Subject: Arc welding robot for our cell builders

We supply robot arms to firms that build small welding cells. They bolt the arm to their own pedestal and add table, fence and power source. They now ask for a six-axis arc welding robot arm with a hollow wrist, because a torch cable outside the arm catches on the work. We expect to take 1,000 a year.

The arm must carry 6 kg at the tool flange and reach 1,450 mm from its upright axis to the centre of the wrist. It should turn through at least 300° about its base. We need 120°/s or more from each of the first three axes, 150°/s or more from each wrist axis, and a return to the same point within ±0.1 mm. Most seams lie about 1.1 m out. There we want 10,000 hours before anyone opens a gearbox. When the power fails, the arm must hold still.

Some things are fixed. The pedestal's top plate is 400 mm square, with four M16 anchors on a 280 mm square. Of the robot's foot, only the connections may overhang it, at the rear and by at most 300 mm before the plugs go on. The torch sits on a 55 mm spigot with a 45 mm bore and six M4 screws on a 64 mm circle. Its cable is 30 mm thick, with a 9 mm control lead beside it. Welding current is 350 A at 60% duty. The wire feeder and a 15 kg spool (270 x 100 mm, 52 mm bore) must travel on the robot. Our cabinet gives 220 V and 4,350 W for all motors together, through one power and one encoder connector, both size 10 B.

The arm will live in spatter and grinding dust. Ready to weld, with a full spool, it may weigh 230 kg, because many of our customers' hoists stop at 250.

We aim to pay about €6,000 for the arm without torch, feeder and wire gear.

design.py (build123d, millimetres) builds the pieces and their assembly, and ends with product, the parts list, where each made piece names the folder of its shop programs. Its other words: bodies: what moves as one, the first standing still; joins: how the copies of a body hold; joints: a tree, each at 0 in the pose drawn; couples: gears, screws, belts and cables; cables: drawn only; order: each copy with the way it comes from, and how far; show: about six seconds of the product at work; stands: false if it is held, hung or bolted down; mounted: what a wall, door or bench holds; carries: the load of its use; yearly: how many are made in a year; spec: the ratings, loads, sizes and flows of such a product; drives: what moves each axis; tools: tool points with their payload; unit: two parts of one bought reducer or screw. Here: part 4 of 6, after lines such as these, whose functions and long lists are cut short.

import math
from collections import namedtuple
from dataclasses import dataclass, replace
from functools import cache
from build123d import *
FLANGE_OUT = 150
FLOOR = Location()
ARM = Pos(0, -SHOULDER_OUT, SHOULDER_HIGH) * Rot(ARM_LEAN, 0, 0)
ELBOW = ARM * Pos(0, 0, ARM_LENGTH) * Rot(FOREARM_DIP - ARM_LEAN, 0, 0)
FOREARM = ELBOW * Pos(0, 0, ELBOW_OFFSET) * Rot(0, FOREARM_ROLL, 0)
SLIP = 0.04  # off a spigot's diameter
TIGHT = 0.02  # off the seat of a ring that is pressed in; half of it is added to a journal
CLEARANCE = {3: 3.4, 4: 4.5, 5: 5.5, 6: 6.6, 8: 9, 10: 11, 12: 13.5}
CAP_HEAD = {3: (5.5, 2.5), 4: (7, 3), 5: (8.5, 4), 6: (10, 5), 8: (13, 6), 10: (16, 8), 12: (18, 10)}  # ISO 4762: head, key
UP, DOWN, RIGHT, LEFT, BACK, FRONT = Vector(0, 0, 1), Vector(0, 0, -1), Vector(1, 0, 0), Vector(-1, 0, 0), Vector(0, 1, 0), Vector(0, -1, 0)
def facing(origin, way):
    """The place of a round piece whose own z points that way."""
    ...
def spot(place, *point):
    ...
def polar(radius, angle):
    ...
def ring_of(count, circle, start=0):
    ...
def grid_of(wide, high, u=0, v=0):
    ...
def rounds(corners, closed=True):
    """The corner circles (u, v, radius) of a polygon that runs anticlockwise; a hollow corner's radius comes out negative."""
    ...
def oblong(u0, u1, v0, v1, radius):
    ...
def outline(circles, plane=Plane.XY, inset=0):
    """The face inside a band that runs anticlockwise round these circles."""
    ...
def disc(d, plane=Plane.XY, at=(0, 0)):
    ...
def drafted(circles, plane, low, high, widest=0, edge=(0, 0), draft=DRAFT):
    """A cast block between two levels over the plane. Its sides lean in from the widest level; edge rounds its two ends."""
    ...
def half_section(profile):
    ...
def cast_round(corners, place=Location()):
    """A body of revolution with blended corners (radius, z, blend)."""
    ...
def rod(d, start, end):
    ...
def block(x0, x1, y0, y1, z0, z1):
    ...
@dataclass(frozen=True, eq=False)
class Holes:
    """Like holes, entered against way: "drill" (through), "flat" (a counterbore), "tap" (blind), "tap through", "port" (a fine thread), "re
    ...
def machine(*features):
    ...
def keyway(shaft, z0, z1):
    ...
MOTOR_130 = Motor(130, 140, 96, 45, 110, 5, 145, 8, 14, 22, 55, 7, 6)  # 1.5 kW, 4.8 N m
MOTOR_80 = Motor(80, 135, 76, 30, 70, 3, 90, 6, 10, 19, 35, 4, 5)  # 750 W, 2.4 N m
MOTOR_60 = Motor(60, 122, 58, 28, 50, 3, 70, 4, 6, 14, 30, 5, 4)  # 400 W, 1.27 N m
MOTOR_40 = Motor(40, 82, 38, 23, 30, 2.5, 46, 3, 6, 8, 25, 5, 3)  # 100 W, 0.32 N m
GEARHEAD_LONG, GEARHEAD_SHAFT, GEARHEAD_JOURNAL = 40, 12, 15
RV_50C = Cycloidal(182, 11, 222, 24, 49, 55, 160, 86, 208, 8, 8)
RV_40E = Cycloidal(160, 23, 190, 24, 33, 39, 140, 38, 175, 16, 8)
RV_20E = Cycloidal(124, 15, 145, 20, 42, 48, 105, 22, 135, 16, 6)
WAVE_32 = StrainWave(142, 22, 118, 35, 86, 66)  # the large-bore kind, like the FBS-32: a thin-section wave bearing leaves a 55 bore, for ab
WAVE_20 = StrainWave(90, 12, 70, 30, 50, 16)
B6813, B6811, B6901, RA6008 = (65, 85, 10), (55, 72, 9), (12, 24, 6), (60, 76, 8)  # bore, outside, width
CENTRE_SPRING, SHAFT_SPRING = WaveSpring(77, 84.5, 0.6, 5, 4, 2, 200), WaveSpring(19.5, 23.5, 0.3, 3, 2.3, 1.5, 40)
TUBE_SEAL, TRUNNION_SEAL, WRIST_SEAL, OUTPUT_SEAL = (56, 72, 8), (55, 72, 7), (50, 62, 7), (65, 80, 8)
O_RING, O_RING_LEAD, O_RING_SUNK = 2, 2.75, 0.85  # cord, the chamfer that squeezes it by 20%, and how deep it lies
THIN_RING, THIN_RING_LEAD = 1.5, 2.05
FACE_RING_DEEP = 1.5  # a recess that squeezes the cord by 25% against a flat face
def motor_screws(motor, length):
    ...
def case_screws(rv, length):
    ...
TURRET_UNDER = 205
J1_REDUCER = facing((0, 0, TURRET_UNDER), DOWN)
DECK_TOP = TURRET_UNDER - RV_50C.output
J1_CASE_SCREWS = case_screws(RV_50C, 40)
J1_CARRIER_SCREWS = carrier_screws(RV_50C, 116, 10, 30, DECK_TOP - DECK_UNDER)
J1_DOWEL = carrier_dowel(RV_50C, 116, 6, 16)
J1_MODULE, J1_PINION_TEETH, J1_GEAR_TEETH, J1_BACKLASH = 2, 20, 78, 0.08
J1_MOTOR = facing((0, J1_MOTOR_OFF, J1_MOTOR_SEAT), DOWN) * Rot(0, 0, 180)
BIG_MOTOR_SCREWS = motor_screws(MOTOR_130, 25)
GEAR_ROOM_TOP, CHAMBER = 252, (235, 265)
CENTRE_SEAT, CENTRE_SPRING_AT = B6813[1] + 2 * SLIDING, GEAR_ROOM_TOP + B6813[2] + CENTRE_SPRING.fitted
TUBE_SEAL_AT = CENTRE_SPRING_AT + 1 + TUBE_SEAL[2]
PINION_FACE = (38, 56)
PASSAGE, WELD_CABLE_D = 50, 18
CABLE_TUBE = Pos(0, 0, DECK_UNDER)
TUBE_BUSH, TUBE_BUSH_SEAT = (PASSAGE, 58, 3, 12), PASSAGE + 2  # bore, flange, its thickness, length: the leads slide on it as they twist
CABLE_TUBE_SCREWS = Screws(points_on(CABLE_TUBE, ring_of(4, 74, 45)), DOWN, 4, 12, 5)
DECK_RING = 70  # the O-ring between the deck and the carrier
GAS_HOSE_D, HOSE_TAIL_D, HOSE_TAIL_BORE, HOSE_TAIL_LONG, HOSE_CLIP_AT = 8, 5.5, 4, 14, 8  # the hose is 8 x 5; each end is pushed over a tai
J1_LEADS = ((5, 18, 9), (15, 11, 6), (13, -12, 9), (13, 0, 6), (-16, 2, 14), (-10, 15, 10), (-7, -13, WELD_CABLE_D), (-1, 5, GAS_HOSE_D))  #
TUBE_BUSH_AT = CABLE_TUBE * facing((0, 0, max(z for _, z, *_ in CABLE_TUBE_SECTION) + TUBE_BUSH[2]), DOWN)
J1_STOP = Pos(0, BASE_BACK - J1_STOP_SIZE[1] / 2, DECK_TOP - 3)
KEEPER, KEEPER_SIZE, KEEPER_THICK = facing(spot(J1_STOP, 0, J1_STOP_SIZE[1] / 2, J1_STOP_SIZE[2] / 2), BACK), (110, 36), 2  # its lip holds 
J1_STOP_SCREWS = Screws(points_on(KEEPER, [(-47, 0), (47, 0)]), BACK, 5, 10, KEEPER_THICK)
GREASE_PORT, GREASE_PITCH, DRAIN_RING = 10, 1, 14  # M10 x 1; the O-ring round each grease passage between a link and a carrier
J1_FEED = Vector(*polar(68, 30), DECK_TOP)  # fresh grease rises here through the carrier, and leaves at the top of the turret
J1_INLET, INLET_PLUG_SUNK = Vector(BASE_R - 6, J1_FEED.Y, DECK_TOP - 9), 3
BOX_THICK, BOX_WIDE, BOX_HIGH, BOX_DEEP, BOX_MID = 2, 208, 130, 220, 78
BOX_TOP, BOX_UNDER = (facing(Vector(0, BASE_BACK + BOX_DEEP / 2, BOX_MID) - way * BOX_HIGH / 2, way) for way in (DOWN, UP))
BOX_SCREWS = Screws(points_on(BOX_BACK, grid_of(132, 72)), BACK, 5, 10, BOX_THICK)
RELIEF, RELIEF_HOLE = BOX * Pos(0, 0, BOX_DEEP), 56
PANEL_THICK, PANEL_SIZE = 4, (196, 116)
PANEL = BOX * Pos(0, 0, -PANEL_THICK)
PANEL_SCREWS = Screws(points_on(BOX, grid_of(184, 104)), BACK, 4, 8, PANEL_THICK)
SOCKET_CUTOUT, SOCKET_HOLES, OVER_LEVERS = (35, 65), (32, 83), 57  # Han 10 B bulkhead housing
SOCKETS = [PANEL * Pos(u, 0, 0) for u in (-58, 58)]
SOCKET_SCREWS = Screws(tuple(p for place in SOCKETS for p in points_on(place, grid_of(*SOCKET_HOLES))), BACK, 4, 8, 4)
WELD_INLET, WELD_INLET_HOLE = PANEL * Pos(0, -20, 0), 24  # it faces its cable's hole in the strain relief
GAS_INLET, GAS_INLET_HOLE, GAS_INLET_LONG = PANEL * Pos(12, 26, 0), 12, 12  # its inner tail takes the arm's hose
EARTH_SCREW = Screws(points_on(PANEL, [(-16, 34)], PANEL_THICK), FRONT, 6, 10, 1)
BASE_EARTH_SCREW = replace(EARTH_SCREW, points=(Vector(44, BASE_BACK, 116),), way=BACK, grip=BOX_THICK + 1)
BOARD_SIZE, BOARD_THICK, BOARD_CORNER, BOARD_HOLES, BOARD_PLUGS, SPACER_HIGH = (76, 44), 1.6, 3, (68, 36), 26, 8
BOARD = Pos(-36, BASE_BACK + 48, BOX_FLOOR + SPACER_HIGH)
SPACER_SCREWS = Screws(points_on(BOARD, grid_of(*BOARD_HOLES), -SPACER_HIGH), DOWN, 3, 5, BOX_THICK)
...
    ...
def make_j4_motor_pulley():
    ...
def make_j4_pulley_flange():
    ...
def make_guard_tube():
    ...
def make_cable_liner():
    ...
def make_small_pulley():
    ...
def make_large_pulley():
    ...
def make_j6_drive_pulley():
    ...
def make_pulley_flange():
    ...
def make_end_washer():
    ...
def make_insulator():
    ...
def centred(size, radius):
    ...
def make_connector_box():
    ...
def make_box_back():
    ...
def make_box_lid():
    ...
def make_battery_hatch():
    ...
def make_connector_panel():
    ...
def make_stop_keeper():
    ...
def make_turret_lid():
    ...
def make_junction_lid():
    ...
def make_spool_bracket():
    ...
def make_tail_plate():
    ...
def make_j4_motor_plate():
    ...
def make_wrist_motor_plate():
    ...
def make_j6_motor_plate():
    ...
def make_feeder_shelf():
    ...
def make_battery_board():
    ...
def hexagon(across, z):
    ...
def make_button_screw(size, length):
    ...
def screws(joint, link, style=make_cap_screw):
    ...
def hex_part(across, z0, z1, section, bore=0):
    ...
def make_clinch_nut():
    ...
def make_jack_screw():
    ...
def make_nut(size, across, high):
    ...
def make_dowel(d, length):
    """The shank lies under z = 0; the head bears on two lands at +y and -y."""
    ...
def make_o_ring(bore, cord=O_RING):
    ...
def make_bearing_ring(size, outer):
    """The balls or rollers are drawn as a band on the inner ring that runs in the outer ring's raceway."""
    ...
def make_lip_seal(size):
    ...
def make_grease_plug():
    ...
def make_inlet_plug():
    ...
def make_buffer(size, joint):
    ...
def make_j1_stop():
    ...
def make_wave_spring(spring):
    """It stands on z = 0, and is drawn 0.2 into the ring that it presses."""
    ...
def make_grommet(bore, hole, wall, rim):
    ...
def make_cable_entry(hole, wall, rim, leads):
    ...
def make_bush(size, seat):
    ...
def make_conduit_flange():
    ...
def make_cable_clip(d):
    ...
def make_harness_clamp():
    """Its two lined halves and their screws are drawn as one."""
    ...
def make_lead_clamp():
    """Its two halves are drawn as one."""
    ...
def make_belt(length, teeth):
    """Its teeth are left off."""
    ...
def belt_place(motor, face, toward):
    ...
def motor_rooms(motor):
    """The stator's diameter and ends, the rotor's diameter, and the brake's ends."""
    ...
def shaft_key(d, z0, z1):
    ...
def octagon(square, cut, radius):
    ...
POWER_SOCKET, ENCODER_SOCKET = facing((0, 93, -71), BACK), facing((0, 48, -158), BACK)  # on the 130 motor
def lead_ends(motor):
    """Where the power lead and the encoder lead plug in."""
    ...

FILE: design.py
@cache
def make_motor_case(motor):
    stator, front, _, _, _, rear = motor_rooms(motor)
    half, head = motor.square / 2, CAP_HEAD[motor.screw][0]
    with BuildPart() as case:
        extrude(outline(octagon(motor.square, 0.05 * motor.square, 1)), motor.ear, dir=DOWN)
        extrude(outline(octagon(motor.square - 1, 0.12 * motor.square, 1)), motor.body, dir=DOWN)
        seams = (-motor.ear - 0.05 * motor.body, -0.76 * motor.body)  # of the two end shields
        for plane in (Plane.XY.offset(z) for z in seams):
            extrude(Face(disc(2 * motor.square, plane).outer_wire(), [outline(octagon(motor.square - 1, 0.12 * motor.square, 1), plane, 0.5).outer_wire()]), 0.6, dir=DOWN, mode=Mode.SUBTRACT)
        if motor is MOTOR_130:
            add([block(half - 1.5, half, v - 1, v + 1, seams[1], seams[0] - 0.3).rotate(Axis.Z, 90 * k) for k in range(4) for v in range(-36, 37, 6) if abs(v) > 14], mode=Mode.SUBTRACT)  # flutes
            add([rod(8, (x, y, -motor.body), (x, y, -motor.body - 4)) for x, y in grid_of(112, 68)])  # the heads of its tie bolts
            extrude(outline(oblong(-14, 14, -78, -30, 2), Plane.YZ.offset(half - 1)), 1, dir=RIGHT)  # rating plate
            add(drafted(oblong(-24, 24, -99, -43, 4), Plane.XZ, -POWER_SOCKET.position.Y, -half + 1, -half + 1, draft=6))
            add([rod(d, place.position - BACK * 2, place.position + BACK * 12) for d, place in ((28, POWER_SOCKET), (16, ENCODER_SOCKET))])
        else:
            add([block(-0.15 * motor.square, 0.15 * motor.square, half - 4, p.Y, p.Z - 7, p.Z + 7) for p in lead_ends(motor)])
        add(drafted(octagon(motor.cap, 0.24 * motor.cap, 3), Plane.XY, -motor.body - motor.cap_long, -motor.body, -motor.body, (2, 0), 0.5))
        if motor is MOTOR_130:  # fins on both sides of the encoder's cap
            add([block(motor.cap / 2 - 3, half, v - 2, v + 2, -motor.body - motor.cap_long, -motor.body - 14).rotate(Axis.Z, a) for a in (0, 180) for v in range(-20, 21, 8)], mode=Mode.SUBTRACT)
        for x, y in ring_of(4, motor.circle, 45):  # channels for the key
            extrude(outline([(x, y, head / 2 + 1), (2 * x, 2 * y, head)], Plane.XY.offset(-motor.ear)), motor.body + motor.cap_long, dir=DOWN, mode=Mode.SUBTRACT)
        extrude(disc(motor.pilot - SLIP), motor.pilot_high, dir=UP)
        journal, room = motor.shaft + 4.06, 0.7 * motor.cap
        revolve(half_section([(0, motor.pilot_high), (journal, motor.pilot_high), (journal, front), (stator, front), (stator, rear), (journal, rear), (journal, -motor.body - 2),
                              (room, -motor.body - 2), (room, 3 - motor.body - motor.cap_long), (0, 3 - motor.body - motor.cap_long)]), Axis.Z, mode=Mode.SUBTRACT)
        machine(motor_screws(motor, 0).clears)
    return case.part


@cache
def make_motor_stator(motor):
    stator, front, back, rotor, _, _ = motor_rooms(motor)
    return turned([(rotor + 1, front - 1), (stator, front - 1), (stator, back), (rotor + 1, back)])


@cache
def make_motor_brake(motor):
    stator, _, _, rotor, front, rear = motor_rooms(motor)
    return turned([(motor.shaft + 8.2, front), (stator, front), (stator, rear), (motor.shaft + 8.2, rear)])


@cache
def make_motor_encoder(motor):
    top, end = -motor.body - 2, 6 - motor.body - motor.cap_long
    return turned([(motor.shaft + 4.5, top), (0.66 * motor.cap, top), (0.66 * motor.cap, end), (0, end), (0, top - 8), (motor.shaft + 4.5, top - 8)])


def motor_tap(motor):
    return Holes((Vector(0, 0, motor.shaft_long),), UP, motor.end_screw, 3 * motor.end_screw + 1, "tap")


@cache
def make_motor_rotor(motor):
    _, front, back, rotor, _, rear = motor_rooms(motor)
    journal = motor.shaft + 4
    with BuildPart() as shaft:
        revolve(half_section([(0, motor.shaft_long), (motor.shaft - 0.02, motor.shaft_long, 0.5), (motor.shaft - 0.02, motor.collar), (journal, motor.collar), (journal, front - 0.05), (journal + 4, front - 0.05), (journal + 4, front - 4),
                              (rotor, front - 4), (rotor, back + 3), (journal + 4, back + 3), (journal + 4, rear + 0.05), (journal, rear + 0.05), (journal, -motor.body - 9), (0, -motor.body - 9)]), Axis.Z)
        add(shaft_key(motor.shaft, motor.collar + 3, motor.shaft_long - 3))
        machine(motor_tap(motor))
    return shaft.part


@cache
def make_motor_plug(d):
    """An angled circular plug with its coupling nut; the lead leaves toward -x."""
    high = 2.1 * d + 6
    with BuildPart() as plug:
        revolve(half_section([(0, 12.5), (d, 12.5), (d, 0.5), (d + 7, 0.5, 1), (d + 7, 0.8 * d, 1), (d + 1, 0.8 * d), (d + 1, d + 2), (d + 5, d + 2, 1), (d + 5, 1.4 * d + 2, 1), (d - 2, 1.4 * d + 2), (d - 2, high), (0, high)]), Axis.Z)
        add(Solid.make_sphere(d / 2 - 0.5, Plane((0, 0, high))))
        add(rod(d - 2.5, (0, 0, high), (-1.1 * d, 0, high)))
        add(rod(d + 3, (-0.8 * d, 0, high), (-1.5 * d, 0, high)))
    return plug.part


def plug_end(d):
    return Vector(-1.5 * d, 0, 2.1 * d + 6)


# ---------------------------------------------------------------- Reducers: their teeth are left off
def rv_levels(rv):
    """The main bearings' four faces."""
    return 3 - rv.back, 13 - rv.back, rv.front - 16, rv.front - 6


@cache
def make_rv_case(rv):
    _, low, high, _ = rv_levels(rv)
    inside = rv.carrier + 10
    return turned([(inside, -rv.back), (rv.spigot - SLIP, -rv.back, 1), (rv.spigot - SLIP, 0), (rv.flange, 0, 0.5), (rv.flange, rv.thick, 0.5), (rv.spigot - 1, rv.thick), (rv.spigot - 1, rv.front, 1), (inside, rv.front),
                   (inside, high), (rv.carrier, high), (rv.carrier, low), (inside, low)], case_screws(rv, 0).clears)


@cache
def make_rv_bearing(rv):
    return turned([(rv.carrier - 7.94, 0), (rv.carrier + 10, 0), (rv.carrier + 10, 10), (rv.carrier - 7.94, 10)])


@cache
def make_rv_seal(rv):
    return turned([(rv.carrier - 1.2, 0.5), (rv.carrier + 10.4, 0.5), (rv.carrier + 10.4, 6), (rv.carrier + 2, 6)])


@cache
def make_rv_disc(rv):
    _, low, high, _ = rv_levels(rv)
    with BuildPart() as cycloid:
        extrude(disc(rv.carrier - 3, at=(1.3, 0)), (high - low) / 2 - 1, dir=UP)
        extrude(disc((rv.carrier + rv.bore) / 2), high - low, dir=UP, mode=Mode.SUBTRACT)
    return cycloid.part


def rv_parts(rv, place, part):
    first, low, high, last = rv_levels(rv)
    places = {make_rv_bearing: (Pos(0, 0, first), Pos(0, 0, high)), make_rv_seal: (Pos(0, 0, last),), make_rv_disc: (Pos(0, 0, low + 0.5), Pos(0, 0, (low + high + 1) / 2) * Rot(0, 0, 180))}
    return [place * at * part(rv) for at in places[part]]


@cache
def make_rv_carrier(rv, bolts, dowel):
    first, low, high, last = rv_levels(rv)
    hub, seat = (rv.carrier + rv.bore) / 2, rv.carrier - 8
    hollow = [(66, rv.output), (66, 34), (rv.bore - 6, 34), (rv.bore - 6, 30), (CENTRE_SEAT, 30), (CENTRE_SEAT, 19), (rv.bore, 18)]
    hollow = hollow if rv is RV_50C else [(GREASE_PORT, rv.output), (GREASE_PORT, rv.output - 4), (rv.bore, rv.output - 4)]
    feed = [Holes((J1_FEED,), DOWN, 8, rv.output - high).within(J1_REDUCER)] if rv is RV_50C else []
    return turned([(rv.bore, -rv.back), (rv.carrier, -rv.back), (rv.carrier, first - 0.03), (seat, first - 0.03), (seat, low), (hub, low), (hub, high), (seat, high), (seat, last + 0.03),
                   (rv.carrier - SLIP, last + 0.03), (rv.carrier - SLIP, rv.output, 0.8), *hollow], bolts.taps, dowel.hole(-1), *feed)


@cache
def make_input_gear(motor, rv, sleeve, long):
    bore, step = motor.shaft, motor.shaft_long + 5
    with BuildPart() as gear:
        neck = [(sleeve, step, 1), (rv.bore - 2, step)] if sleeve > rv.bore else []
        revolve(half_section([(bore, motor.collar, 0.5), (sleeve, motor.collar, 0.5), *neck, (rv.bore - 2, long, 1), (CLEARANCE[motor.end_screw], long),
                              (CLEARANCE[motor.end_screw], motor.shaft_long + 0.5), (bore, motor.shaft_long + 0.5)]), Axis.Z)
        add(keyway(bore, 0, motor.shaft_long), mode=Mode.SUBTRACT)
    return gear.part


CENTRE_GEAR_FACE = (-44, -28)
CENTRE_BEARINGS = (TURRET_UNDER - GEAR_ROOM_TOP - B6813[2], 20)


def make_centre_gear():
    top, low = CENTRE_BEARINGS
    journal = B6813[0] + TIGHT / 2
    section = [(58, top), (journal, top, 0.5), (journal, top + 10), (71, top + 10), (71, CENTRE_GEAR_FACE[0]), (150, CENTRE_GEAR_FACE[0]), (150, CENTRE_GEAR_FACE[1]), (82, CENTRE_GEAR_FACE[1]),
               (82, low - 2), (71, low - 2), (71, low), (journal, low), (journal, low + 10, 0.5), (58, low + 10)]
    return toothed(section, J1_MODULE, J1_GEAR_TEETH, J1_BACKLASH, CENTRE_GEAR_FACE)


def wave_race(wave):
    return wave.spline - 10, 0.15 * wave.thick, 0.5 * wave.thick


@cache
def make_wave_spline(wave, *holes):
    race, low, high = wave_race(wave)
    bore = wave.shaft + 0.06 if wave is WAVE_32 else 0
    return turned([(bore, -wave.long), (wave.spline - SLIP, -wave.long, 0.5), (wave.spline - SLIP, -0.5), (race, -0.5), (race, low), (race - 3, low), (race - 3, high), (race, high), (race, 0.62 * wave.thick),
                   (wave.teeth + 3, 0.62 * wave.thick), (wave.teeth + 3, -8), (wave.teeth, -8), (wave.teeth, 8 - wave.long), (bore, 8 - wave.long)], *holes)


@cache
def make_wave_rollers(wave):
    race, low, high = wave_race(wave)
    return turned([(race - 3, low), (race + 4, low), (race + 4, high), (race - 3, high)])


@cache
def make_wave_flexspline(wave, holes):
    race, low, high = wave_race(wave)
    pilot = [(J4_PILOT - SLIP, wave.thick), (J4_PILOT - SLIP, wave.thick + 3.5, 0.5), (wave.shaft + 0.06, wave.thick + 3.5)] if wave is WAVE_32 else [(wave.shaft + 0.06, wave.thick)]
    return turned([(race + 0.3, 0), (wave.flange - SLIP, 0, 0.5), (wave.flange - SLIP, wave.thick, 0.5), *pilot, (wave.shaft + 0.06, 0.76 * wave.thick), (wave.teeth - 1.7, 0.76 * wave.thick), (wave.teeth - 1.7, 10 - wave.long),
                   (wave.teeth - 0.1, 10 - wave.long), (wave.teeth - 0.1, 0.7 * wave.thick), (race + 0.3, 0.7 * wave.thick), (race + 0.3, high + 0.03), (race + 4.06, high + 0.03), (race + 4.06, low - 0.03), (race + 0.3, low - 0.03)], holes)


def wave_cam(wave):
    inner, cam = wave.shaft + 6, wave.teeth - 2
    return [(inner, 8.05 - wave.long), (inner, 11 - wave.long), (cam, 11 - wave.long), (cam, 21 - wave.long), (inner, 21 - wave.long), (inner, 0.76 * wave.thick - 0.05), (wave.shaft, 0.76 * wave.thick - 0.05)]


J4_GENERATOR_TAPS = SLEEVE_SCREWS.taps_through(7).within(J4_SPLINE)
J5_GENERATOR_END = LARGE_END_SCREW.moved(J5_REDUCER.inverse() * J5_PULLEY)


def make_j4_wave_generator():
    wave = WAVE_32
    back = SLEEVE_FRONT - J4_WALL[1] - wave.long
    return turned([(SLEEVE_SPIGOT, back), (88, back, 0.5), (88, back + 7), (wave.shaft, back + 7), (wave.shaft, 8.05 - wave.long), *wave_cam(wave), (wave.shaft, wave.thick + 2), (J4_BORE, wave.thick + 2),
                   (J4_BORE, back + 3.5), (SLEEVE_SPIGOT, back + 3.5)], J4_GENERATOR_TAPS)


def make_j5_wave_generator():
    wave, end = WAVE_20, J5_GENERATOR_END.points[0].Z
    shoulder = end + 0.5 - PULLEY_FACE[1] + LARGE_PULLEY_SECTION[0][1]
    with BuildPart() as shaft:
        revolve(half_section([(0, 8.05 - wave.long), *wave_cam(wave), (wave.shaft, shoulder), (9.98, shoulder), (9.98, end, 0.3), (0, end)]), Axis.Z)
        add(shaft_key(10, shoulder + 3, end - 2))
        machine(J5_GENERATOR_END.taps)
    return shaft.part


def make_gearhead_case():
    motor = MOTOR_40
    with BuildPart() as case:
        extrude(outline(octagon(motor.square + 2, 2, 1)), GEARHEAD_LONG, dir=DOWN)
        extrude(disc(motor.pilot - SLIP), motor.pilot_high, dir=UP)
        revolve(half_section([(0, motor.pilot_high), (GEARHEAD_JOURNAL + 0.06, motor.pilot_high), (GEARHEAD_JOURNAL + 0.06, -5), (32, -5), (32, -24), (motor.pilot, -24), (motor.pilot, -GEARHEAD_LONG), (0, -GEARHEAD_LONG)]), Axis.Z, mode=Mode.SUBTRACT)
        machine(replace(SMALL_MOTOR_SCREWS, grip=GEARHEAD_LONG).clears)
    return case.part


def make_gearhead_carrier():
    motor = MOTOR_40
    with BuildPart() as carrier:
        revolve(half_section([(0, motor.shaft_long), (GEARHEAD_SHAFT - 0.02, motor.shaft_long, 0.5), (GEARHEAD_SHAFT - 0.02, motor.collar), (GEARHEAD_JOURNAL, motor.collar),
                              (GEARHEAD_JOURNAL, -5.05), (31.9, -5.05), (31.9, -23.95), (15, -23.95), (15, -12), (0, -12)]), Axis.Z)
        add(shaft_key(GEARHEAD_SHAFT, motor.collar + 2, motor.shaft_long - 2))
        machine(motor_tap(motor))
    return carrier.part


def make_gearhead_sun():
    motor = MOTOR_40
    with BuildPart() as sun:
        revolve(half_section([(motor.shaft, motor.collar), (14, motor.collar), (14, GEARHEAD_LONG - 12.05), (0, GEARHEAD_LONG - 12.05), (0, motor.shaft_long + 0.5), (motor.shaft, motor.shaft_long + 0.5)]), Axis.Z)
        add(keyway(motor.shaft, 0, motor.shaft_long), mode=Mode.SUBTRACT)
    return sun.part


# ---------------------------------------------------------------- Connectors and battery
@cache
def make_socket():
    with BuildPart() as socket:
        extrude(outline(centred((43, 93), 4)), 4, dir=DOWN)
        extrude(outline(centred((43, 73), 5)), 29, dir=DOWN)
        extrude(outline(centred((35, 65), 3), Plane.XY.offset(-29)), 12, dir=UP, mode=Mode.SUBTRACT)
        extrude(outline(centred((34, 64), 3)), 12, dir=UP)
        add([rod(2.5, (x, y, -27), (x, y, -16)) for x in (-10, 0, 10) for y in range(-24, 25, 7)])
        for side in (1, -1):  # the two locking levers
            for x in (43 / 2, -OVER_LEVERS / 2):
                extrude(outline([(side * 14, -15, 6), (side * 52, -21, 3)], Plane.YZ.offset(x)), (OVER_LEVERS - 43) / 2, dir=RIGHT)
            add(rod(5, (-25, side * 52, -21), (25, side * 52, -21)))
        machine(*(Holes((Vector(x, y, -4),), DOWN, CLEARANCE[4], 4) for x, y in grid_of(*SOCKET_HOLES)))
    return socket.part


def make_plug_frame():
    """With the harness's nine sockets clipped in from behind. Each is 14 x 10, so one after another they pass every hole on the harness's way."""
    with BuildPart() as frame:
        extrude(outline(centred(PLUG_FRAME_SIZE, 10)), 3, dir=DOWN)
        add([block(u - PLUG_SIZE[0] / 2, u + PLUG_SIZE[0] / 2, v - PLUG_SIZE[1] / 2, v + PLUG_SIZE[1] / 2, -PLUG_SIZE[2], 0) for u, v in PLUGS_AT])
        add([rod(6.5, (p.X, p.Y, 0), p) for p in FRAME_SCREWS.taps.within(PLUG_FRAME).points])
        machine(FRAME_SCREWS.taps.within(PLUG_FRAME))
    return frame.part


@cache
def make_lead_plug():
    with BuildPart() as plug:
        extrude(outline(centred(PLUG_SIZE, 1)), PLUG_SIZE[2], dir=UP)
    return plug.part


def make_weld_inlet():
    return turned([(13, -24), (34, -24, 2), (38, 0), (WELD_INLET_HOLE, 0), (WELD_INLET_HOLE, 14, 1), (12, 14), (12, 26), (0, 26), (0, -4), (13, -4)])


def hose_tail(root):
    return [(HOSE_TAIL_D, root), (HOSE_TAIL_D, root + HOSE_TAIL_LONG, 0.4), (0, root + HOSE_TAIL_LONG)]


def make_gas_inlet():
    return hex_part(17, -6, 0, [(0, -24), (8, -24, 1), (8, -3), (GAS_INLET_HOLE, -3), (GAS_INLET_HOLE, GAS_INLET_LONG, 0.6), *hose_tail(GAS_INLET_LONG)], HOSE_TAIL_BORE)


@cache
def make_earth_lug():
    with BuildPart() as lug:
        extrude(outline([(0, 0, 6), (0, -16, 3)]), 1, dir=DOWN)
        extrude(disc(CLEARANCE[6]), 1, dir=DOWN, mode=Mode.SUBTRACT)
    return lug.part


ANGLED_LUG_END = Vector(0, -7, 14)


def make_angled_lug():
    with BuildPart() as lug:
        extrude(outline([(0, 0, 6), (0, ANGLED_LUG_END.Y, 1.8)]), 1, dir=DOWN)
        extrude(disc(3.4, at=(0, ANGLED_LUG_END.Y)), ANGLED_LUG_END.Z, dir=UP)
        extrude(disc(CLEARANCE[6]), 1, dir=DOWN, mode=Mode.SUBTRACT)
    return lug.part


def make_battery():
    with BuildPart() as pack:
        add(drafted(centred(BATTERY_SIZE, 3), Plane.XY, 0, BATTERY_SIZE[2], 0, (0, 2), 0.5))
        machine(BATTERY_SCREWS.taps.within(BATTERY))
    return pack.part


# ---------------------------------------------------------------- Wire feeder: the origin lies on the wire, which runs toward -y
FEEDER_MOTOR = facing((0, 2, -12), LEFT)
FEEDER_KNOBS, FEEDER_ROLLS, FEEDER_INLET, FEEDER_OUTLET = (-66, 62), grid_of(44, 31), 135, -128
ROLL_PLACES = [facing((0, y, z), RIGHT) for y, z in FEEDER_ROLLS]
FEEDER_LUG, BOOT_LONG, BRUSH_CAP_AT = Vector(-20, -102, 22), 60, 84
GAS_PORT, GAS_FITTING_LONG = facing((-18, 0, -14), LEFT), 19


def make_feeder_motor():
    with BuildPart() as motor:
        add(cast_round([(0, 26, 0), (70, 26, 4), (72, 68, 0), (76, 68, 1), (76, 76, 2), (66, 77, 1), (62, BRUSH_CAP_AT, 5), (30, BRUSH_CAP_AT, 2), (26, 92, 3), (0, 92, 0)]))
        for x, y in ring_of(4, 154, 20):
            add(rod(14, (x, y, 60), (x, y, 77)))
            add(rod(7, (x, y, 76), (x, y, 80)))
        revolve(half_section([(150, 71.5), (172, 71.5), (172, 72.3), (150, 72.3)]), Axis.Z, mode=Mode.SUBTRACT)  # the cover's seam
        extrude(outline(oblong(-22, 22, -52, -36, 2), Plane.XY.offset(BRUSH_CAP_AT)), 0.6, dir=UP)  # rating plate
        add([rod(7, (*polar(66, a), 54), (*polar(72.8, a), 54)) for a in range(36, 360, 90)])  # the heads of the magnet ring's screws
    return motor.part


@cache
def make_brush_cap():
    return turned([(0, 0), (16, 0), (16, 8, 2), (0, 8)])


def make_feeder_frame():
    with BuildPart() as frame:
        extrude(outline(rounds([(-50, -88, 0), (50, -88, 0), (88, -30, 14), (88, 36, 12), (-88, 36, 12), (-88, -30, 14)]), Plane.YZ.offset(-26)), 18, dir=RIGHT)
        extrude(outline(oblong(-54, 34, -50, 50, 8), Plane.XY.offset(-FEEDER_FOOT)), 13, dir=UP)
        add(rod(146, spot(FEEDER_MOTOR, 0, 0, 26), spot(FEEDER_MOTOR, 0, 0, 60)), mode=Mode.SUBTRACT)
        extrude(outline(oblong(-52, -20, 4 - FEEDER_FOOT, 27 - FEEDER_FOOT, 4), Plane.XZ.offset(45)), 5, dir=FRONT)  # the foot's front lug, and its eye
        extrude(disc(10, Plane.XZ.offset(45), (-38, 19 - FEEDER_FOOT)), 5, dir=FRONT, mode=Mode.SUBTRACT)
        for side in (1, -1):  # wire guides and pressure arms
            add(block(-9, 12, *sorted((side * 56, side * 88)), -14, 14))
            extrude(outline([(side * 14, 38, 6), (side * 72, 30, 7)], Plane.YZ.offset(-9)), 17, dir=RIGHT)
        add([rod(7, (0, y, 10), (0, y, 42)) for y in FEEDER_KNOBS])
        add(rod(14, (0, 86, 0), (0, FEEDER_INLET - 30, 0)))
        add([rod(31, (-7.9, y, z), (9, y, z)) for y, z in FEEDER_ROLLS], mode=Mode.SUBTRACT)
        add([rod(10 - SLIP, (-9, y, z), (9, y, z)) for y, z in FEEDER_ROLLS])
        machine(FEEDER_SCREWS.taps.within(FEEDER))
    return frame.part


@cache
def make_feed_roll():
    return turned([(10, -6), (30, -6, 0.5), (30, -0.6), (29, 0), (30, 0.6), (30, 6, 0.5), (10, 6)])


@cache
def make_pressure_knob():
    with BuildPart() as knob:
        add(cast_round([(0, 0, 0), (7, 0, 1), (7.5, 12, 6), (12, 22, 8), (11.5, 44, 4), (0, 44, 0)]))
    return knob.part


def make_feeder_outlet():
    with BuildPart() as outlet:
        add(rod(26, (0, -88, 0), (0, -116, 0)))
        add(rod(32, (0, -114, 0), (0, FEEDER_OUTLET, 0)))
        add(block(FEEDER_LUG.X, 0, FEEDER_LUG.Y - 9, FEEDER_LUG.Y + 9, 6, FEEDER_LUG.Z + 9))
        extrude(hexagon(13, 0).moved(facing(FEEDER_LUG + Vector(10, -9, 0), FRONT)), 5.3, dir=FRONT)  # the bolt that clamps the welding cable
    return outlet.part


def make_terminal_boot():
    return turned([(WELD_CABLE_D, 0), (21, 0), (21, 20), (23, 23), (23, BOOT_LONG, 1), (WELD_CABLE_D, BOOT_LONG)])


def make_conduit_end():
    return turned([(0, 0), (16, 0, 1), (15, 18), (10, 30), (0, 30)])


def make_gas_valve():
    with BuildPart() as valve:
        extrude(outline(centred((36, 24), 3)), 26, dir=DOWN)
        add(rod(22, (0, 0, -26), (0, 0, -44)))
        add(rod(10, (-18, 0, -14), (-8, 0, -14)), mode=Mode.SUBTRACT)
        machine(GAS_VALVE_SCREWS.taps.within(GAS_VALVE))
    return valve.part


def make_gas_fitting():
    return hex_part(17, 4, 18, [(0, -8), (10, -8, 0.5), (10, 0), (14, 0), (14, GAS_FITTING_LONG), *hose_tail(GAS_FITTING_LONG)], HOSE_TAIL_BORE)


@cache
def make_hose_clip():
    worm = GAS_HOSE_D / 2 + 2.5
    with BuildPart() as clip:
        add(rod(GAS_HOSE_D + 1.6, (0, 0, -3), (0, 0, 3)))
        add(rod(6, (worm, -6, 0), (worm, 6, 0)))  # at the valve, the worm's housing and its head lie behind the fitting, out of the way of J3's buffers
        add(rod(7, (worm, 6, 0), (worm, 10, 0)))
        extrude(disc(GAS_HOSE_D), 4, both=True, mode=Mode.SUBTRACT)
    return clip.part


# ---------------------------------------------------------------- Spool holder: z = 0 is the bracket's face
def make_spindle():
    return turned([(0, 0), (66, 0, 1), (66, SPOOL_COVER_AT), (30, SPOOL_COVER_AT), (30, 22.9), (25, 22.9), (25, 120.1), (32, 120.1), (32, 126), (0, 126)], SPINDLE_SCREWS.taps_through(SPOOL_COVER_AT).within(SPOOL_HOLDER))


def make_spool_hub():
    end = SPOOL_AT + SPOOL_WIDE
    return turned([(25.1, 23), (96, 23, 1), (96, SPOOL_AT), (SPOOL_BORE - 0.4, SPOOL_AT), (SPOOL_BORE - 0.4, end - 2), (48, end - 2), (48, end + 10, 1), (36, end + 10), (36, 120), (25.1, 120)])


def make_spool_nut():
    with BuildPart() as nut:
        extrude(outline([c for k in range(6) for c in ((*polar(32, 60 * k), 7), (*polar(47, 60 * k + 30), -14))]), 11, dir=UP)
        extrude(disc(48), 11, dir=UP, mode=Mode.SUBTRACT)
    return nut.part


def make_spool_cover():
    radius = SPOOL_COVER_D / 2
    with BuildPart() as cover:
        add(cast_round([(15, 0, 0), (radius - 3, 0, 18), (radius, SPOOL_COVER_DEEP, 0), (radius - 2, SPOOL_COVER_DEEP, 0), (radius - 5, 2, 16), (15, 2, 0)]))
        add(block(radius - 30, radius + 5, -32, 32, 40, SPOOL_COVER_DEEP).rotate(Axis.Z, GUIDE_ANGLE), mode=Mode.SUBTRACT)
    return cover.part


def make_spool():
    wide = SPOOL_WIDE
    with BuildPart() as spool:
        revolve(half_section([(SPOOL_BORE, 0), (SPOOL_D, 0), (SPOOL_D, 6), (104, 6), (104, wide - 6), (SPOOL_D, wide - 6), (SPOOL_D, wide), (SPOOL_BORE, wide)]), Axis.Z)
        panel = outline(rounds([(*polar(r, a), 2) for r, a in ((62, -6.5), (131, -8), (131, 8), (62, 6.5))]), Plane.XY.offset(wide))
        add([Solid.extrude(panel, DOWN * 3.5).rotate(Axis.Z, 18 * k) for k in range(20)], mode=Mode.SUBTRACT)
    return spool.part


def make_wire_coil():
    return turned([(104, 6), (WIRE_D, 6), (WIRE_D, SPOOL_WIDE - 6), (104, SPOOL_WIDE - 6)])


def make_wire_guide():
    return turned([(3, -BRACKET_THICK - 9), (GUIDE_HOLE, -BRACKET_THICK - 9, 0.6), (GUIDE_HOLE, 0), (22, 0), (22, 14, 1), (18, 14), (17, 40), (10, 80), (3, 80)])


# ---------------------------------------------------------------- Shock sensor and torch: z runs from the wrist centre
def make_sensor_adapter():
    floor = FLANGE_OUT + TOOL_SCREWS.grip
    return turned([(TOOL_SPIGOT, FLANGE_OUT, 0.5), (84, FLANGE_OUT, 0.5), (86, FLANGE_OUT + 6), (SENSOR_D, FLANGE_OUT + 20), (SENSOR_D, SENSOR_JOINT), (74, SENSOR_JOINT), (74, floor), (TOOL_BORE, floor), (TOOL_BORE, FLANGE_OUT + 3.5), (TOOL_SPIGOT, FLANGE_OUT + 3.5)],
                  TOOL_SCREWS.clears.within(J6_AXIS), SENSOR_SCREWS.taps.within(J6_AXIS), TOOL_DOWEL.hole(1).within(J6_AXIS))


def make_sensor_body():
    top = SENSOR_JOINT + SENSOR_SCREWS.grip
    return turned([(0, SENSOR_JOINT - 12), (34, SENSOR_JOINT - 12), (34, SENSOR_JOINT - 3), (73.9, SENSOR_JOINT - 3, 0.5), (73.9, SENSOR_JOINT), (SENSOR_D, SENSOR_JOINT, 0.5), (SENSOR_D, top, 2), (76, top), (72, top + 12), (58, top + 16), (0, top + 16)],
                  SENSOR_SCREWS.clears.within(J6_AXIS))

def make_sensor_boot():
    return turned([(0, 212), (56, 212), (54, 217), (46, 219), (46, 223), (38, 226), (0, 226)])


def make_neck_holder():
    with BuildPart() as holder:
        revolve(half_section([(0, 226), (40, 226, 1), (40, 232, 1), (34, 232), (34, 234), (38, 234, 1), (38, 241, 1), (0, 241)]), Axis.Z)
        add([rod(4.5, (x, y, 240), (x, y, 243)) for x, y in ring_of(4, 31, 45)])  # screw heads
    return holder.part


def make_neck_nut():
    with BuildPart() as nut:
        revolve(half_section([(0, 241), (24, 241), (24, NECK_START, 1), (0, NECK_START)]), Axis.Z)
        add(block(-20, -8, -6, 6, 244, NECK_START - 1))  # the lug of its clamp screw
        add(rod(7, (-15.5, -9, 250.5), (-15.5, 0, 250.5)))
    return nut.part


def make_torch_neck():
    end = J6_AXIS.inverse() * TORCH_END
    with BuildPart() as neck:
        add(rod(NECK_D, (0, 0, NECK_START), (0, 0, NECK_BEND_AT)))
        revolve(disc(NECK_D, Plane.XY.offset(NECK_BEND_AT)), Axis((NECK_BEND_R, 0, NECK_BEND_AT), BACK), NECK_BEND)
        add(rod(NECK_D, end.position, spot(end, 0, 0, NOZZLE_AT)))
        add(rod(14, end.position, spot(end, 0, 0, NOZZLE_AT + 14)))
    return neck.part


def make_nozzle_seat():
    return turned([(14, NOZZLE_AT), (22, NOZZLE_AT, 1), (22, NOZZLE_AT + 14, 0.5), (14, NOZZLE_AT + 14)])


def make_nozzle():
    return turned([(20, NOZZLE_AT + 14), (20, NOZZLE_AT + 32), (22, NOZZLE_AT + 33), (22, NOZZLE_AT + 45), (20, NOZZLE_AT + 46), (20, TORCH_REACH - 12), (16, TORCH_REACH), (13, TORCH_REACH), (17, TORCH_REACH - 12), (17, NOZZLE_AT + 14)])


def make_contact_tip():
    return turned([(1.3, NOZZLE_AT + 14), (12, NOZZLE_AT + 14), (12, TORCH_REACH - 32), (8, TORCH_REACH - 30), (8, TORCH_REACH - 6), (4, TORCH_REACH - 1), (1.3, TORCH_REACH - 1)])


if __name__ == "__main__":
    assembly = Compound(children=[
        FLOOR * make_base(),  # Base-1
        CABLE_TUBE * make_cable_tube(),  # Cable tube-1
        *screws(CABLE_TUBE_SCREWS, FLOOR),  # Cable tube screw
        CABLE_TUBE * Pos(0, 0, O_RING_SUNK) * make_o_ring(TUBE_SEAL[0]),  # Cable tube O-ring-1
        Pos(0, 0, DECK_TOP - FACE_RING_DEEP / 2) * make_o_ring(DECK_RING),  # Deck O-ring-1
        TUBE_BUSH_AT * make_bush(TUBE_BUSH, TUBE_BUSH_SEAT),  # Tube bush-1
        Pos(J1_FEED + DOWN * FACE_RING_DEEP / 2) * make_o_ring(DRAIN_RING),  # Inlet O-ring-1
        facing(J1_INLET + LEFT * INLET_PLUG_SUNK, RIGHT) * make_inlet_plug(),  # Inlet plug-1
        RELIEF * make_cable_entry(RELIEF_HOLE, BOX_THICK, RELIEF_HOLE + 8, J1_LEADS),  # Strain relief-1
        BOX_UNDER * make_box_back(),  # Box back-1
        BOX_TOP * make_connector_box(),  # Connector box-1
        *screws(BOX_SCREWS, FLOOR),  # Box screw
        *[facing(p - nuts.way * BOX_THICK, -nuts.way) * make_clinch_nut() for nuts in (PANEL_NUTS, HATCH_NUTS, BOX_LID_NUTS) for p in nuts.points],  # Clinch nut
        BOX_LID * make_box_lid(),  # Box lid-1
        *screws(BOX_LID_SCREWS, FLOOR),  # Box lid screw
        HATCH * make_battery_hatch(),  # Battery hatch-1
        *screws(HATCH_SCREWS, FLOOR),  # Box lid screw
        PANEL * make_connector_panel(),  # Connector panel-1
        *screws(PANEL_SCREWS, FLOOR),  # Panel screw
        SOCKETS[0] * make_socket(),  # Power socket-1
        SOCKETS[1] * make_socket(),  # Encoder socket-1
        *screws(SOCKET_SCREWS, FLOOR),  # Socket screw
        WELD_INLET * make_weld_inlet(),  # Welding inlet-1
        WELD_INLET * Pos(0, 0, PANEL_THICK) * make_nut(WELD_INLET_HOLE, 30, 6),  # Welding inlet nut-1
        GAS_INLET * make_gas_inlet(),  # Gas inlet-1
        GAS_INLET * Pos(0, 0, PANEL_THICK) * make_nut(GAS_INLET_HOLE, 17, 5),  # Gas inlet nut-1
        GAS_INLET * Pos(0, 0, GAS_INLET_LONG + HOSE_CLIP_AT) * make_hose_clip(),  # Inlet clip-1
        *[facing(joint.heads[0], joint.way) * Rot(0, 0, turn) * make_earth_lug() for joint, turn in ((EARTH_SCREW, 0), (BASE_EARTH_SCREW, 180))],  # Earth lug
        *screws(EARTH_SCREW, FLOOR),  # Earth screw
        *screws(BASE_EARTH_SCREW, FLOOR),  # Earth screw
        facing(EARTH_SCREW.points[0] + BACK * PANEL_THICK, BACK) * make_nut(6, 10, 5.2),  # Earth nut-1
        BOARD * make_battery_board(),  # Battery board-1
        *[Pos(p) * make_nut(3, 5.5, SPACER_HIGH) for p in SPACER_SCREWS.points],  # Board spacer
        *screws(BOARD_SCREWS, FLOOR),  # Board screw
        *screws(SPACER_SCREWS, FLOOR),  # Spacer screw
        BATTERY * make_battery(),  # Battery pack-1
        *screws(BATTERY_SCREWS, FLOOR),  # Battery screw
        J1_REDUCER * make_rv_case(RV_50C),  # J1 reducer case-1
        *rv_parts(RV_50C, J1_REDUCER, make_rv_bearing),  # J1 main bearing
        *rv_parts(RV_50C, J1_REDUCER, make_rv_seal),  # J1 output seal
        J1_REDUCER * make_rv_carrier(RV_50C, J1_CARRIER_SCREWS, J1_DOWEL),  # J1 reducer carrier-1
        *rv_parts(RV_50C, J1_REDUCER, make_rv_disc),  # J1 cycloid disc
        *screws(J1_CASE_SCREWS, J1_REDUCER),  # J1 case screw
        *screws(J1_CARRIER_SCREWS, J1_REDUCER),  # J1 carrier screw
        J1_REDUCER * J1_DOWEL.place * make_dowel(J1_DOWEL.d, J1_DOWEL.length),  # J1 dowel-1
        J1_REDUCER * Pos(0, 0, -O_RING_SUNK) * make_o_ring(RV_50C.spigot),  # J1 case O-ring-1
        J1_REDUCER * make_centre_gear(),  # J1 centre gear-1
        J1_REDUCER * Pos(0, 0, CENTRE_BEARINGS[0]) * make_bearing_ring(B6813, False),  # Centre bearing inner ring-1
        J1_REDUCER * Pos(0, 0, CENTRE_BEARINGS[0]) * make_bearing_ring(B6813, True),  # Centre bearing outer ring-1
        J1_REDUCER * Pos(0, 0, CENTRE_BEARINGS[1]) * make_bearing_ring(B6813, False),  # Centre bearing inner ring-2
        J1_REDUCER * Pos(0, 0, CENTRE_BEARINGS[1]) * make_bearing_ring(B6813, True),  # Centre bearing outer ring-2
        facing((0, 0, CENTRE_SPRING_AT), DOWN) * make_wave_spring(CENTRE_SPRING),  # Centre spring-1
        facing((0, 0, TUBE_SEAL_AT), DOWN) * make_lip_seal(TUBE_SEAL),  # Cable tube seal-1
        FLOOR * make_turret(),  # Turret-1
        J1_MOTOR * make_motor_case(MOTOR_130),  # Motor 130 case-1
        J1_MOTOR * make_motor_stator(MOTOR_130),  # Motor 130 stator-1
        J1_MOTOR * make_motor_brake(MOTOR_130),  # Motor 130 brake-1
        J1_MOTOR * make_motor_encoder(MOTOR_130),  # Motor 130 encoder-1
        J1_MOTOR * make_motor_rotor(MOTOR_130),  # Motor 130 rotor-1
        *screws(BIG_MOTOR_SCREWS, J1_MOTOR),  # Large motor screw
        J1_MOTOR * Pos(0, 0, O_RING_SUNK) * make_o_ring(MOTOR_130.pilot),  # Large motor O-ring-1
        J1_MOTOR * POWER_SOCKET * make_motor_plug(28),  # Power plug-1
        J1_MOTOR * ENCODER_SOCKET * make_motor_plug(16),  # Encoder plug-1
        J2_MOTOR * make_motor_case(MOTOR_130),  # Motor 130 case-2
        J2_MOTOR * make_motor_stator(MOTOR_130),  # Motor 130 stator-2
        J2_MOTOR * make_motor_brake(MOTOR_130),  # Motor 130 brake-2
        J2_MOTOR * make_motor_encoder(MOTOR_130),  # Motor 130 encoder-2
        J2_MOTOR * make_motor_rotor(MOTOR_130),  # Motor 130 rotor-2
        *screws(BIG_MOTOR_SCREWS, J2_MOTOR),  # Large motor screw
        J2_MOTOR * Pos(0, 0, O_RING_SUNK) * make_o_ring(MOTOR_130.pilot),  # Large motor O-ring-2
        J2_MOTOR * POWER_SOCKET * make_motor_plug(28),  # Power plug-2
        J2_MOTOR * ENCODER_SOCKET * make_motor_plug(16),  # Encoder plug-2
        J1_MOTOR * make_j1_pinion(),  # J1 pinion-1
        J1_MOTOR * Pos(0, 0, PINION_FACE[1]) * make_pinion_washer(),  # Pinion washer-1
        *screws(J1_END_SCREW, J1_MOTOR),  # J1 end screw
        *[Pos(p) * make_grease_plug() for p in (J1_OUTLET, J2_GREASE)],  # Grease plug
        *screws(DISC_SCREW, FLOOR, make_button_screw),  # Blanking screw
        J1_STOP * make_j1_stop(),  # J1 stop-1
        KEEPER * make_stop_keeper(),  # Stop keeper-1
        *screws(J1_STOP_SCREWS, FLOOR),  # J1 stop screw
        *[place * make_buffer(J2_STOP_SIZE, J2_STOP_SCREWS) for place in J2_STOPS],  # J2 stop
        *screws(J2_STOP_SCREWS, J2_STOPS[0]),  # J2 stop screw
        *screws(J2_STOP_SCREWS, J2_STOPS[1]),  # J2 stop screw
        TURRET_LID * make_turret_lid(),  # Turret lid-1
        *screws(TURRET_LID_SCREWS, FLOOR),  # Turret lid screw
        WELD_CLIP * make_cable_clip(WELD_CABLE_D),  # Cable clip
        *screws(WELD_CLIP_SCREW, FLOOR),  # Clip screw
        LEAD_CLAMP * make_lead_clamp(),  # Lead clamp-1
        *screws(LEAD_CLAMP_SCREWS, FLOOR),  # Lead clamp screw
        facing(BUNDLE_OUT + BACK * 1.3, FRONT) * make_grommet(BUNDLE_D + 0.5, BUNDLE_D + 6, 13, 50),  # Turret grommet-1
        Pos(HARNESS_IN) * make_cable_entry(HARNESS_HOLE, 14, 46, HARNESS_LEADS),  # Harness entry-1
        SPOOL_BRACKET * make_spool_bracket(),  # Spool bracket-1
        *screws(SPOOL_BRACKET_SCREWS, FLOOR),  # Spool bracket screw
        SPOOL_HOLDER * make_spindle(),  # Spool spindle-1
        *screws(SPINDLE_SCREWS, FLOOR),  # Spindle screw
        SPOOL_HOLDER * Pos(0, 0, SPOOL_COVER_AT) * make_spool_cover(),  # Spool cover-1
        SPOOL_HOLDER * make_spool_hub(),  # Spool hub-1
        SPOOL_HOLDER * Pos(0, 0, SPOOL_AT + SPOOL_WIDE) * make_spool_nut(),  # Spool nut-1
        SPOOL_HOLDER * Pos(0, 0, SPOOL_AT) * make_spool(),  # Spool-1
        SPOOL_HOLDER * Pos(0, 0, SPOOL_AT) * make_wire_coil(),  # Wire coil-1
        WIRE_GUIDE * make_wire_guide(),  # Wire guide-1
        WIRE_GUIDE * Pos(0, 0, -BRACKET_THICK - 6) * make_nut(GUIDE_HOLE, 18, 6),  # Wire guide nut-1
        J2_REDUCER * make_rv_case(RV_40E),  # J2 reducer case-1
        *rv_parts(RV_40E, J2_REDUCER, make_rv_bearing),  # J2 main bearing
        *rv_parts(RV_40E, J2_REDUCER, make_rv_seal),  # J2 output seal
        ARM * J2_OUTPUT * make_rv_carrier(RV_40E, J2_CARRIER_SCREWS, J2_DOWEL),  # J2 reducer carrier-1
        *rv_parts(RV_40E, ARM * J2_OUTPUT, make_rv_disc),  # J2 cycloid disc
        *screws(J2_CASE_SCREWS, J2_REDUCER),  # J2 case screw
        *screws(J2_CARRIER_SCREWS, ARM * J2_OUTPUT),  # J2 carrier screw
        ARM * J2_OUTPUT * J2_DOWEL.place * make_dowel(J2_DOWEL.d, J2_DOWEL.length),  # J2 dowel-1
        J2_REDUCER * Pos(0, 0, -O_RING_SUNK) * make_o_ring(RV_40E.spigot),  # J2 case O-ring-1
        J2_MOTOR * make_input_gear(MOTOR_130, RV_40E, 36, J2_INPUT_LONG),  # J2 input gear-1
        *screws(J2_END_SCREW, J2_MOTOR),  # J2 end screw
        ARM * make_lower_arm(),  # Lower arm-1
        *[ARM * facing(p, LEFT) * make_grease_plug() for p in ARM_DRAINS],  # Grease plug
        *[ARM * facing(p + LEFT * FACE_RING_DEEP / 2, LEFT) * make_o_ring(DRAIN_RING) for p in CARRIER_FACES],  # Drain O-ring
        *[ARM * place * make_buffer(BUFFER_SIZE, BUFFER_SCREW) for place in BUFFERS],  # Buffer
        *screws(BUFFER_SCREW, ARM * BUFFERS[0], make_button_screw),  # Buffer screw
        *screws(BUFFER_SCREW, ARM * BUFFERS[1], make_button_screw),  # Buffer screw
        *[ARM * facing(p, LEFT) * make_cable_clip(WELD_CABLE_D) for p in CLIP_SEATS],  # Cable clip
        *screws(CLIP_SCREWS, ARM),  # Clip screw
        *[ARM * place * make_harness_clamp() for place in HARNESS_CLAMPS],  # Harness clamp
        *screws(HARNESS_CLAMP_SCREW, ARM * HARNESS_CLAMPS[0], make_button_screw),  # Harness clamp screw
        *screws(HARNESS_CLAMP_SCREW, ARM * HARNESS_CLAMPS[1], make_button_screw),  # Harness clamp screw
        ARM * ARM_EARTH_SCREW.places[0] * make_angled_lug(),  # Arm earth lug-1
        *screws(ARM_EARTH_SCREW, ARM),  # Earth screw
        ELBOW * J3_REDUCER * make_rv_case(RV_20E),  # J3 reducer case-1
        *rv_parts(RV_20E, ELBOW * J3_REDUCER, make_rv_bearing),  # J3 main bearing
        *rv_parts(RV_20E, ELBOW * J3_REDUCER, make_rv_seal),  # J3 output seal
        ARM * J3_OUTPUT * make_rv_carrier(RV_20E, J3_CARRIER_SCREWS, J3_DOWEL),  # J3 reducer carrier-1
        *rv_parts(RV_20E, ARM * J3_OUTPUT, make_rv_disc),  # J3 cycloid disc
        *screws(J3_CASE_SCREWS, ELBOW * J3_REDUCER),  # J3 case screw
        *screws(J3_CARRIER_SCREWS, ARM * J3_OUTPUT),  # J3 carrier screw
        ARM * J3_OUTPUT * J3_DOWEL.place * make_dowel(J3_DOWEL.d, J3_DOWEL.length),  # J3 dowel-1
        ELBOW * J3_REDUCER * Pos(0, 0, -O_RING_SUNK * THIN_RING / O_RING) * make_o_ring(RV_20E.spigot, THIN_RING),  # J3 case O-ring-1
        ELBOW * J3_MOTOR * make_input_gear(MOTOR_80, RV_20E, 30, J3_INPUT_LONG),  # J3 input gear-1
        *screws(J3_END_SCREW, ELBOW * J3_MOTOR),  # J3 end screw
        ELBOW * make_elbow(),  # Elbow-1
        ELBOW * J3_MOTOR * make_motor_case(MOTOR_80),  # Motor 80 case-1
        ELBOW * J3_MOTOR * make_motor_stator(MOTOR_80),  # Motor 80 stator-1
        ELBOW * J3_MOTOR * make_motor_brake(MOTOR_80),  # Motor 80 brake-1
        ELBOW * J3_MOTOR * make_motor_encoder(MOTOR_80),  # Motor 80 encoder-1
        ELBOW * J3_MOTOR * make_motor_rotor(MOTOR_80),  # Motor 80 rotor-1
        *screws(J3_MOTOR_SCREWS, ELBOW * J3_MOTOR),  # J3 motor screw
        ELBOW * J3_MOTOR * Pos(0, 0, J3_MOTOR_RING.depth / 2) * make_o_ring(J3_MOTOR_RING.bore, THIN_RING),  # J3 motor O-ring-1
        ELBOW * facing(J3_GREASE, BACK) * make_grease_plug(),  # Grease plug
        ELBOW * CONDUIT_FLANGE * make_conduit_flange(),  # Conduit flange-1
        *screws(CONDUIT_SCREWS, ELBOW),  # Conduit screw
        ELBOW * JUNCTION_LID * make_junction_lid(),  # Junction lid-1
        *screws(JUNCTION_LID_SCREWS, ELBOW),  # Junction lid screw
        ELBOW * PLUG_FRAME * make_plug_frame(),  # Plug frame-1
        *[ELBOW * PLUG_FRAME * Pos(u, v, 0) * make_lead_plug() for u, v in PLUGS_AT],  # Lead plug
        *screws(FRAME_SCREWS, ELBOW),  # Frame screw
        ELBOW * JUNCTION_LID * Pos(JUNCTION_GROMMETS[0], 0, LID_THICK) * make_cable_entry(GROMMET_HOLE, LID_THICK, GROMMET_HOLE + 6, LID_LEADS[0]),  # Motor lead grommet-1
        ELBOW * JUNCTION_LID * Pos(JUNCTION_GROMMETS[1], 0, LID_THICK) * make_cable_entry(GROMMET_HOLE, LID_THICK, GROMMET_HOLE + 6, LID_LEADS[1]),  # Wrist lead grommet-1
        ELBOW * J4_MOTOR * make_motor_case(MOTOR_60),  # Motor 60 case-1
        ELBOW * J4_MOTOR * make_motor_stator(MOTOR_60),  # Motor 60 stator-1
        ELBOW * J4_MOTOR * make_motor_brake(MOTOR_60),  # Motor 60 brake-1
        ELBOW * J4_MOTOR * make_motor_encoder(MOTOR_60),  # Motor 60 encoder-1
        ELBOW * J4_MOTOR * make_motor_rotor(MOTOR_60),  # Motor 60 rotor-1
        *screws(J4_MOTOR_SCREWS, ELBOW * J4_MOTOR),  # J4 motor screw
        ELBOW * J4_PLATE * make_j4_motor_plate(),  # J4 motor plate-1
        *screws(J4_PLATE_SCREWS, ELBOW),  # J4 plate screw
        ELBOW * JACK_AT * Pos(0, 0, JACK_BOSS + JACK_LONG - JACK_AT.position.X) * make_jack_screw(),  # Jack screw-1
        ELBOW * JACK_AT * make_nut(4, 7, 3.2),  # Jack nut-1
        ELBOW * J4_MOTOR * make_j4_motor_pulley(),  # J4 motor pulley-1
        ELBOW * J4_MOTOR * Pos(0, 0, J4_DRIVE_FACE[1]) * make_j4_pulley_flange(),  # J4 pulley flange-1
        *screws(J4_END_SCREW, ELBOW * J4_MOTOR),  # J4 end screw
        ELBOW * belt_place(J4_MOTOR, J4_DRIVE_FACE, J4_AXIS.position) * make_belt(J4_BELT, J4_TEETH),  # J4 belt-1
        ELBOW * J4_AXIS * make_j4_pulley(),  # J4 pulley-1
        *screws(J4_PULLEY_SCREWS, ELBOW),  # J4 pulley screw
        ELBOW * J4_AXIS * make_j4_sleeve(),  # J4 sleeve-1
        *screws(SLEEVE_SCREWS, ELBOW),  # Sleeve screw
        ELBOW * J4_SPLINE * make_j4_wave_generator(),  # J4 wave generator-1
        ELBOW * J4_SPLINE * make_wave_spline(WAVE_32, J4_SPLINE_SCREWS.taps.within(J4_SPLINE)),  # J4 circular spline-1
        ELBOW * J4_SPLINE * make_wave_rollers(WAVE_32),  # J4 crossed rollers-1
        *screws(J4_SPLINE_SCREWS, ELBOW),  # J4 spline screw
        ELBOW * TAIL * make_tail_plate(),  # Tail plate-1
        *screws(TAIL_SCREWS, ELBOW),  # Tail screw
        ELBOW * GUARD * make_guard_tube(),  # Guard tube-1
        *screws(GUARD_SCREWS, ELBOW),  # Guard screw
        ELBOW * SHELF * make_feeder_shelf(),  # Feeder shelf-1

        *screws(SHELF_SCREWS, ELBOW),  # Shelf screw
        ELBOW * INSULATOR * make_insulator(),  # Insulator-1
        *screws(INSULATOR_SCREWS, ELBOW),  # Insulator screw
        *screws(FEEDER_SCREWS, ELBOW),  # Feeder screw
        ELBOW * FEEDER * make_feeder_frame(),  # Feeder frame-1
        ELBOW * FEEDER * FEEDER_MOTOR * make_feeder_motor(),  # Feeder motor-1
        *[ELBOW * FEEDER * FEEDER_MOTOR * Pos(x, 0, BRUSH_CAP_AT) * make_brush_cap() for x in (-44, 44)],  # Brush cap
        ELBOW * FEEDER * ROLL_PLACES[0] * make_feed_roll(),  # Feed roll-1
        ELBOW * FEEDER * ROLL_PLACES[1] * make_feed_roll(),  # Feed roll-2
        ELBOW * FEEDER * ROLL_PLACES[2] * make_feed_roll(),  # Feed roll-3
        ELBOW * FEEDER * ROLL_PLACES[3] * make_feed_roll(),  # Feed roll-4
        *[ELBOW * FEEDER * Pos(0, y, 42) * make_pressure_knob() for y in FEEDER_KNOBS],  # Pressure knob
        ELBOW * FEEDER * make_feeder_outlet(),  # Feeder outlet-1
        ELBOW * FEEDER * facing(FEEDER_LUG, LEFT) * make_terminal_boot(),  # Terminal boot-1
        ELBOW * FEEDER * facing((0, FEEDER_INLET - 30, 0), BACK) * make_conduit_end(),  # Feeder inlet-1
        ELBOW * GAS_VALVE * make_gas_valve(),  # Gas valve-1
        *screws(GAS_VALVE_SCREWS, ELBOW),  # Gas valve screw
        ELBOW * GAS_VALVE * GAS_PORT * make_gas_fitting(),  # Gas fitting-1
        ELBOW * GAS_VALVE * GAS_PORT * Pos(0, 0, GAS_FITTING_LONG + HOSE_CLIP_AT) * make_hose_clip(),  # Hose clip-1
        FOREARM * J4_REDUCER * make_wave_flexspline(WAVE_32, J4_OUTPUT_SCREWS.clears.within(J4_REDUCER)),  # J4 flexspline-1
        *screws(J4_OUTPUT_SCREWS, FOREARM),  # J4 output screw
        FOREARM * make_forearm(),  # Forearm-1
        FOREARM * make_cable_liner(),  # Cable liner-1
        *screws(LINER_SCREWS, FOREARM, make_button_screw),  # Liner screw
        FOREARM * WRIST_CLIP * make_cable_clip(WRIST_HARNESS_D),  # Harness clip-1
        *screws(WRIST_CLIP_SCREW, FOREARM),  # Clip screw
        FOREARM * make_left_cover(),  # Left cover-1
        FOREARM * make_right_cover(),  # Right cover-1
        *screws(COVER_SCREWS[-1], FOREARM),  # Cover screw
        *screws(COVER_SCREWS[1], FOREARM),  # Cover screw
        FOREARM * J5_MOTOR * make_motor_case(MOTOR_40),  # Motor 40 case-1
        FOREARM * J5_MOTOR * make_motor_stator(MOTOR_40),  # Motor 40 stator-1
        FOREARM * J5_MOTOR * make_motor_brake(MOTOR_40),  # Motor 40 brake-1
        FOREARM * J5_MOTOR * make_motor_encoder(MOTOR_40),  # Motor 40 encoder-1
        FOREARM * J5_MOTOR * make_motor_rotor(MOTOR_40),  # Motor 40 rotor-1
        *screws(SMALL_MOTOR_SCREWS, FOREARM * J5_MOTOR),  # J5 motor screw
        FOREARM * J6_MOTOR * make_motor_case(MOTOR_40),  # Motor 40 case-2
        FOREARM * J6_MOTOR * make_motor_stator(MOTOR_40),  # Motor 40 stator-2
        FOREARM * J6_MOTOR * make_motor_brake(MOTOR_40),  # Motor 40 brake-2
        FOREARM * J6_MOTOR * make_motor_encoder(MOTOR_40),  # Motor 40 encoder-2
        FOREARM * J6_MOTOR * make_motor_rotor(MOTOR_40),  # Motor 40 rotor-2
        *screws(GEARHEAD_SCREWS, FOREARM * J6_HEAD),  # J6 motor screw
        FOREARM * J6_HEAD * make_gearhead_case(),  # Gearhead case-1
        FOREARM * J6_HEAD * make_gearhead_carrier(),  # Gearhead carrier-1
        FOREARM * J6_MOTOR * make_gearhead_sun(),  # Gearhead sun-1
        FOREARM * J5_HEAD * make_wrist_motor_plate(),  # Wrist motor plate-1
        *screws(WRIST_PLATE_SCREWS, FOREARM * J5_HEAD),  # Wrist plate screw
        FOREARM * J5_MOTOR * make_small_pulley(),  # Small pulley-1
        FOREARM * J5_MOTOR * Pos(0, 0, PULLEY_FACE[1]) * make_pulley_flange(),  # Pulley flange-1
        *screws(SMALL_END_SCREW, FOREARM * J5_MOTOR, make_button_screw),  # Pulley screw
        FOREARM * belt_place(J5_MOTOR, PULLEY_FACE, J5_CENTRE) * make_belt(J5_BELT, WRIST_TEETH),  # J5 belt-1
        FOREARM * J6_HEAD * make_j6_motor_plate(),  # J6 motor plate-1
        FOREARM * J6_HEAD * J6_JACK_AT * Pos(0, 0, MOTOR_SEAT_HALF + JACK_LONG - J6_JACK_AT.position.X) * make_jack_screw(),  # Jack screw-2
        FOREARM * J6_HEAD * J6_JACK_AT * make_nut(4, 7, 3.2),  # Jack nut-2
        *screws(WRIST_PLATE_SCREWS, FOREARM * J6_HEAD),  # Wrist plate screw
        FOREARM * J6_HEAD * make_j6_drive_pulley(),  # J6 drive pulley-1
        FOREARM * J6_HEAD * Pos(0, 0, PULLEY_FACE[1]) * make_pulley_flange(),  # Pulley flange-2
        *screws(SMALL_END_SCREW, FOREARM * J6_HEAD, make_button_screw),  # Pulley screw
        FOREARM * belt_place(J6_HEAD, PULLEY_FACE, J5_CENTRE) * make_belt(J6_BELT, WRIST_TEETH),  # J6 belt-1
        FOREARM * J5_PULLEY * make_large_pulley(),  # Large pulley-1
        FOREARM * J5_PULLEY * Pos(0, 0, PULLEY_FACE[1]) * make_end_washer(),  # End washer-1
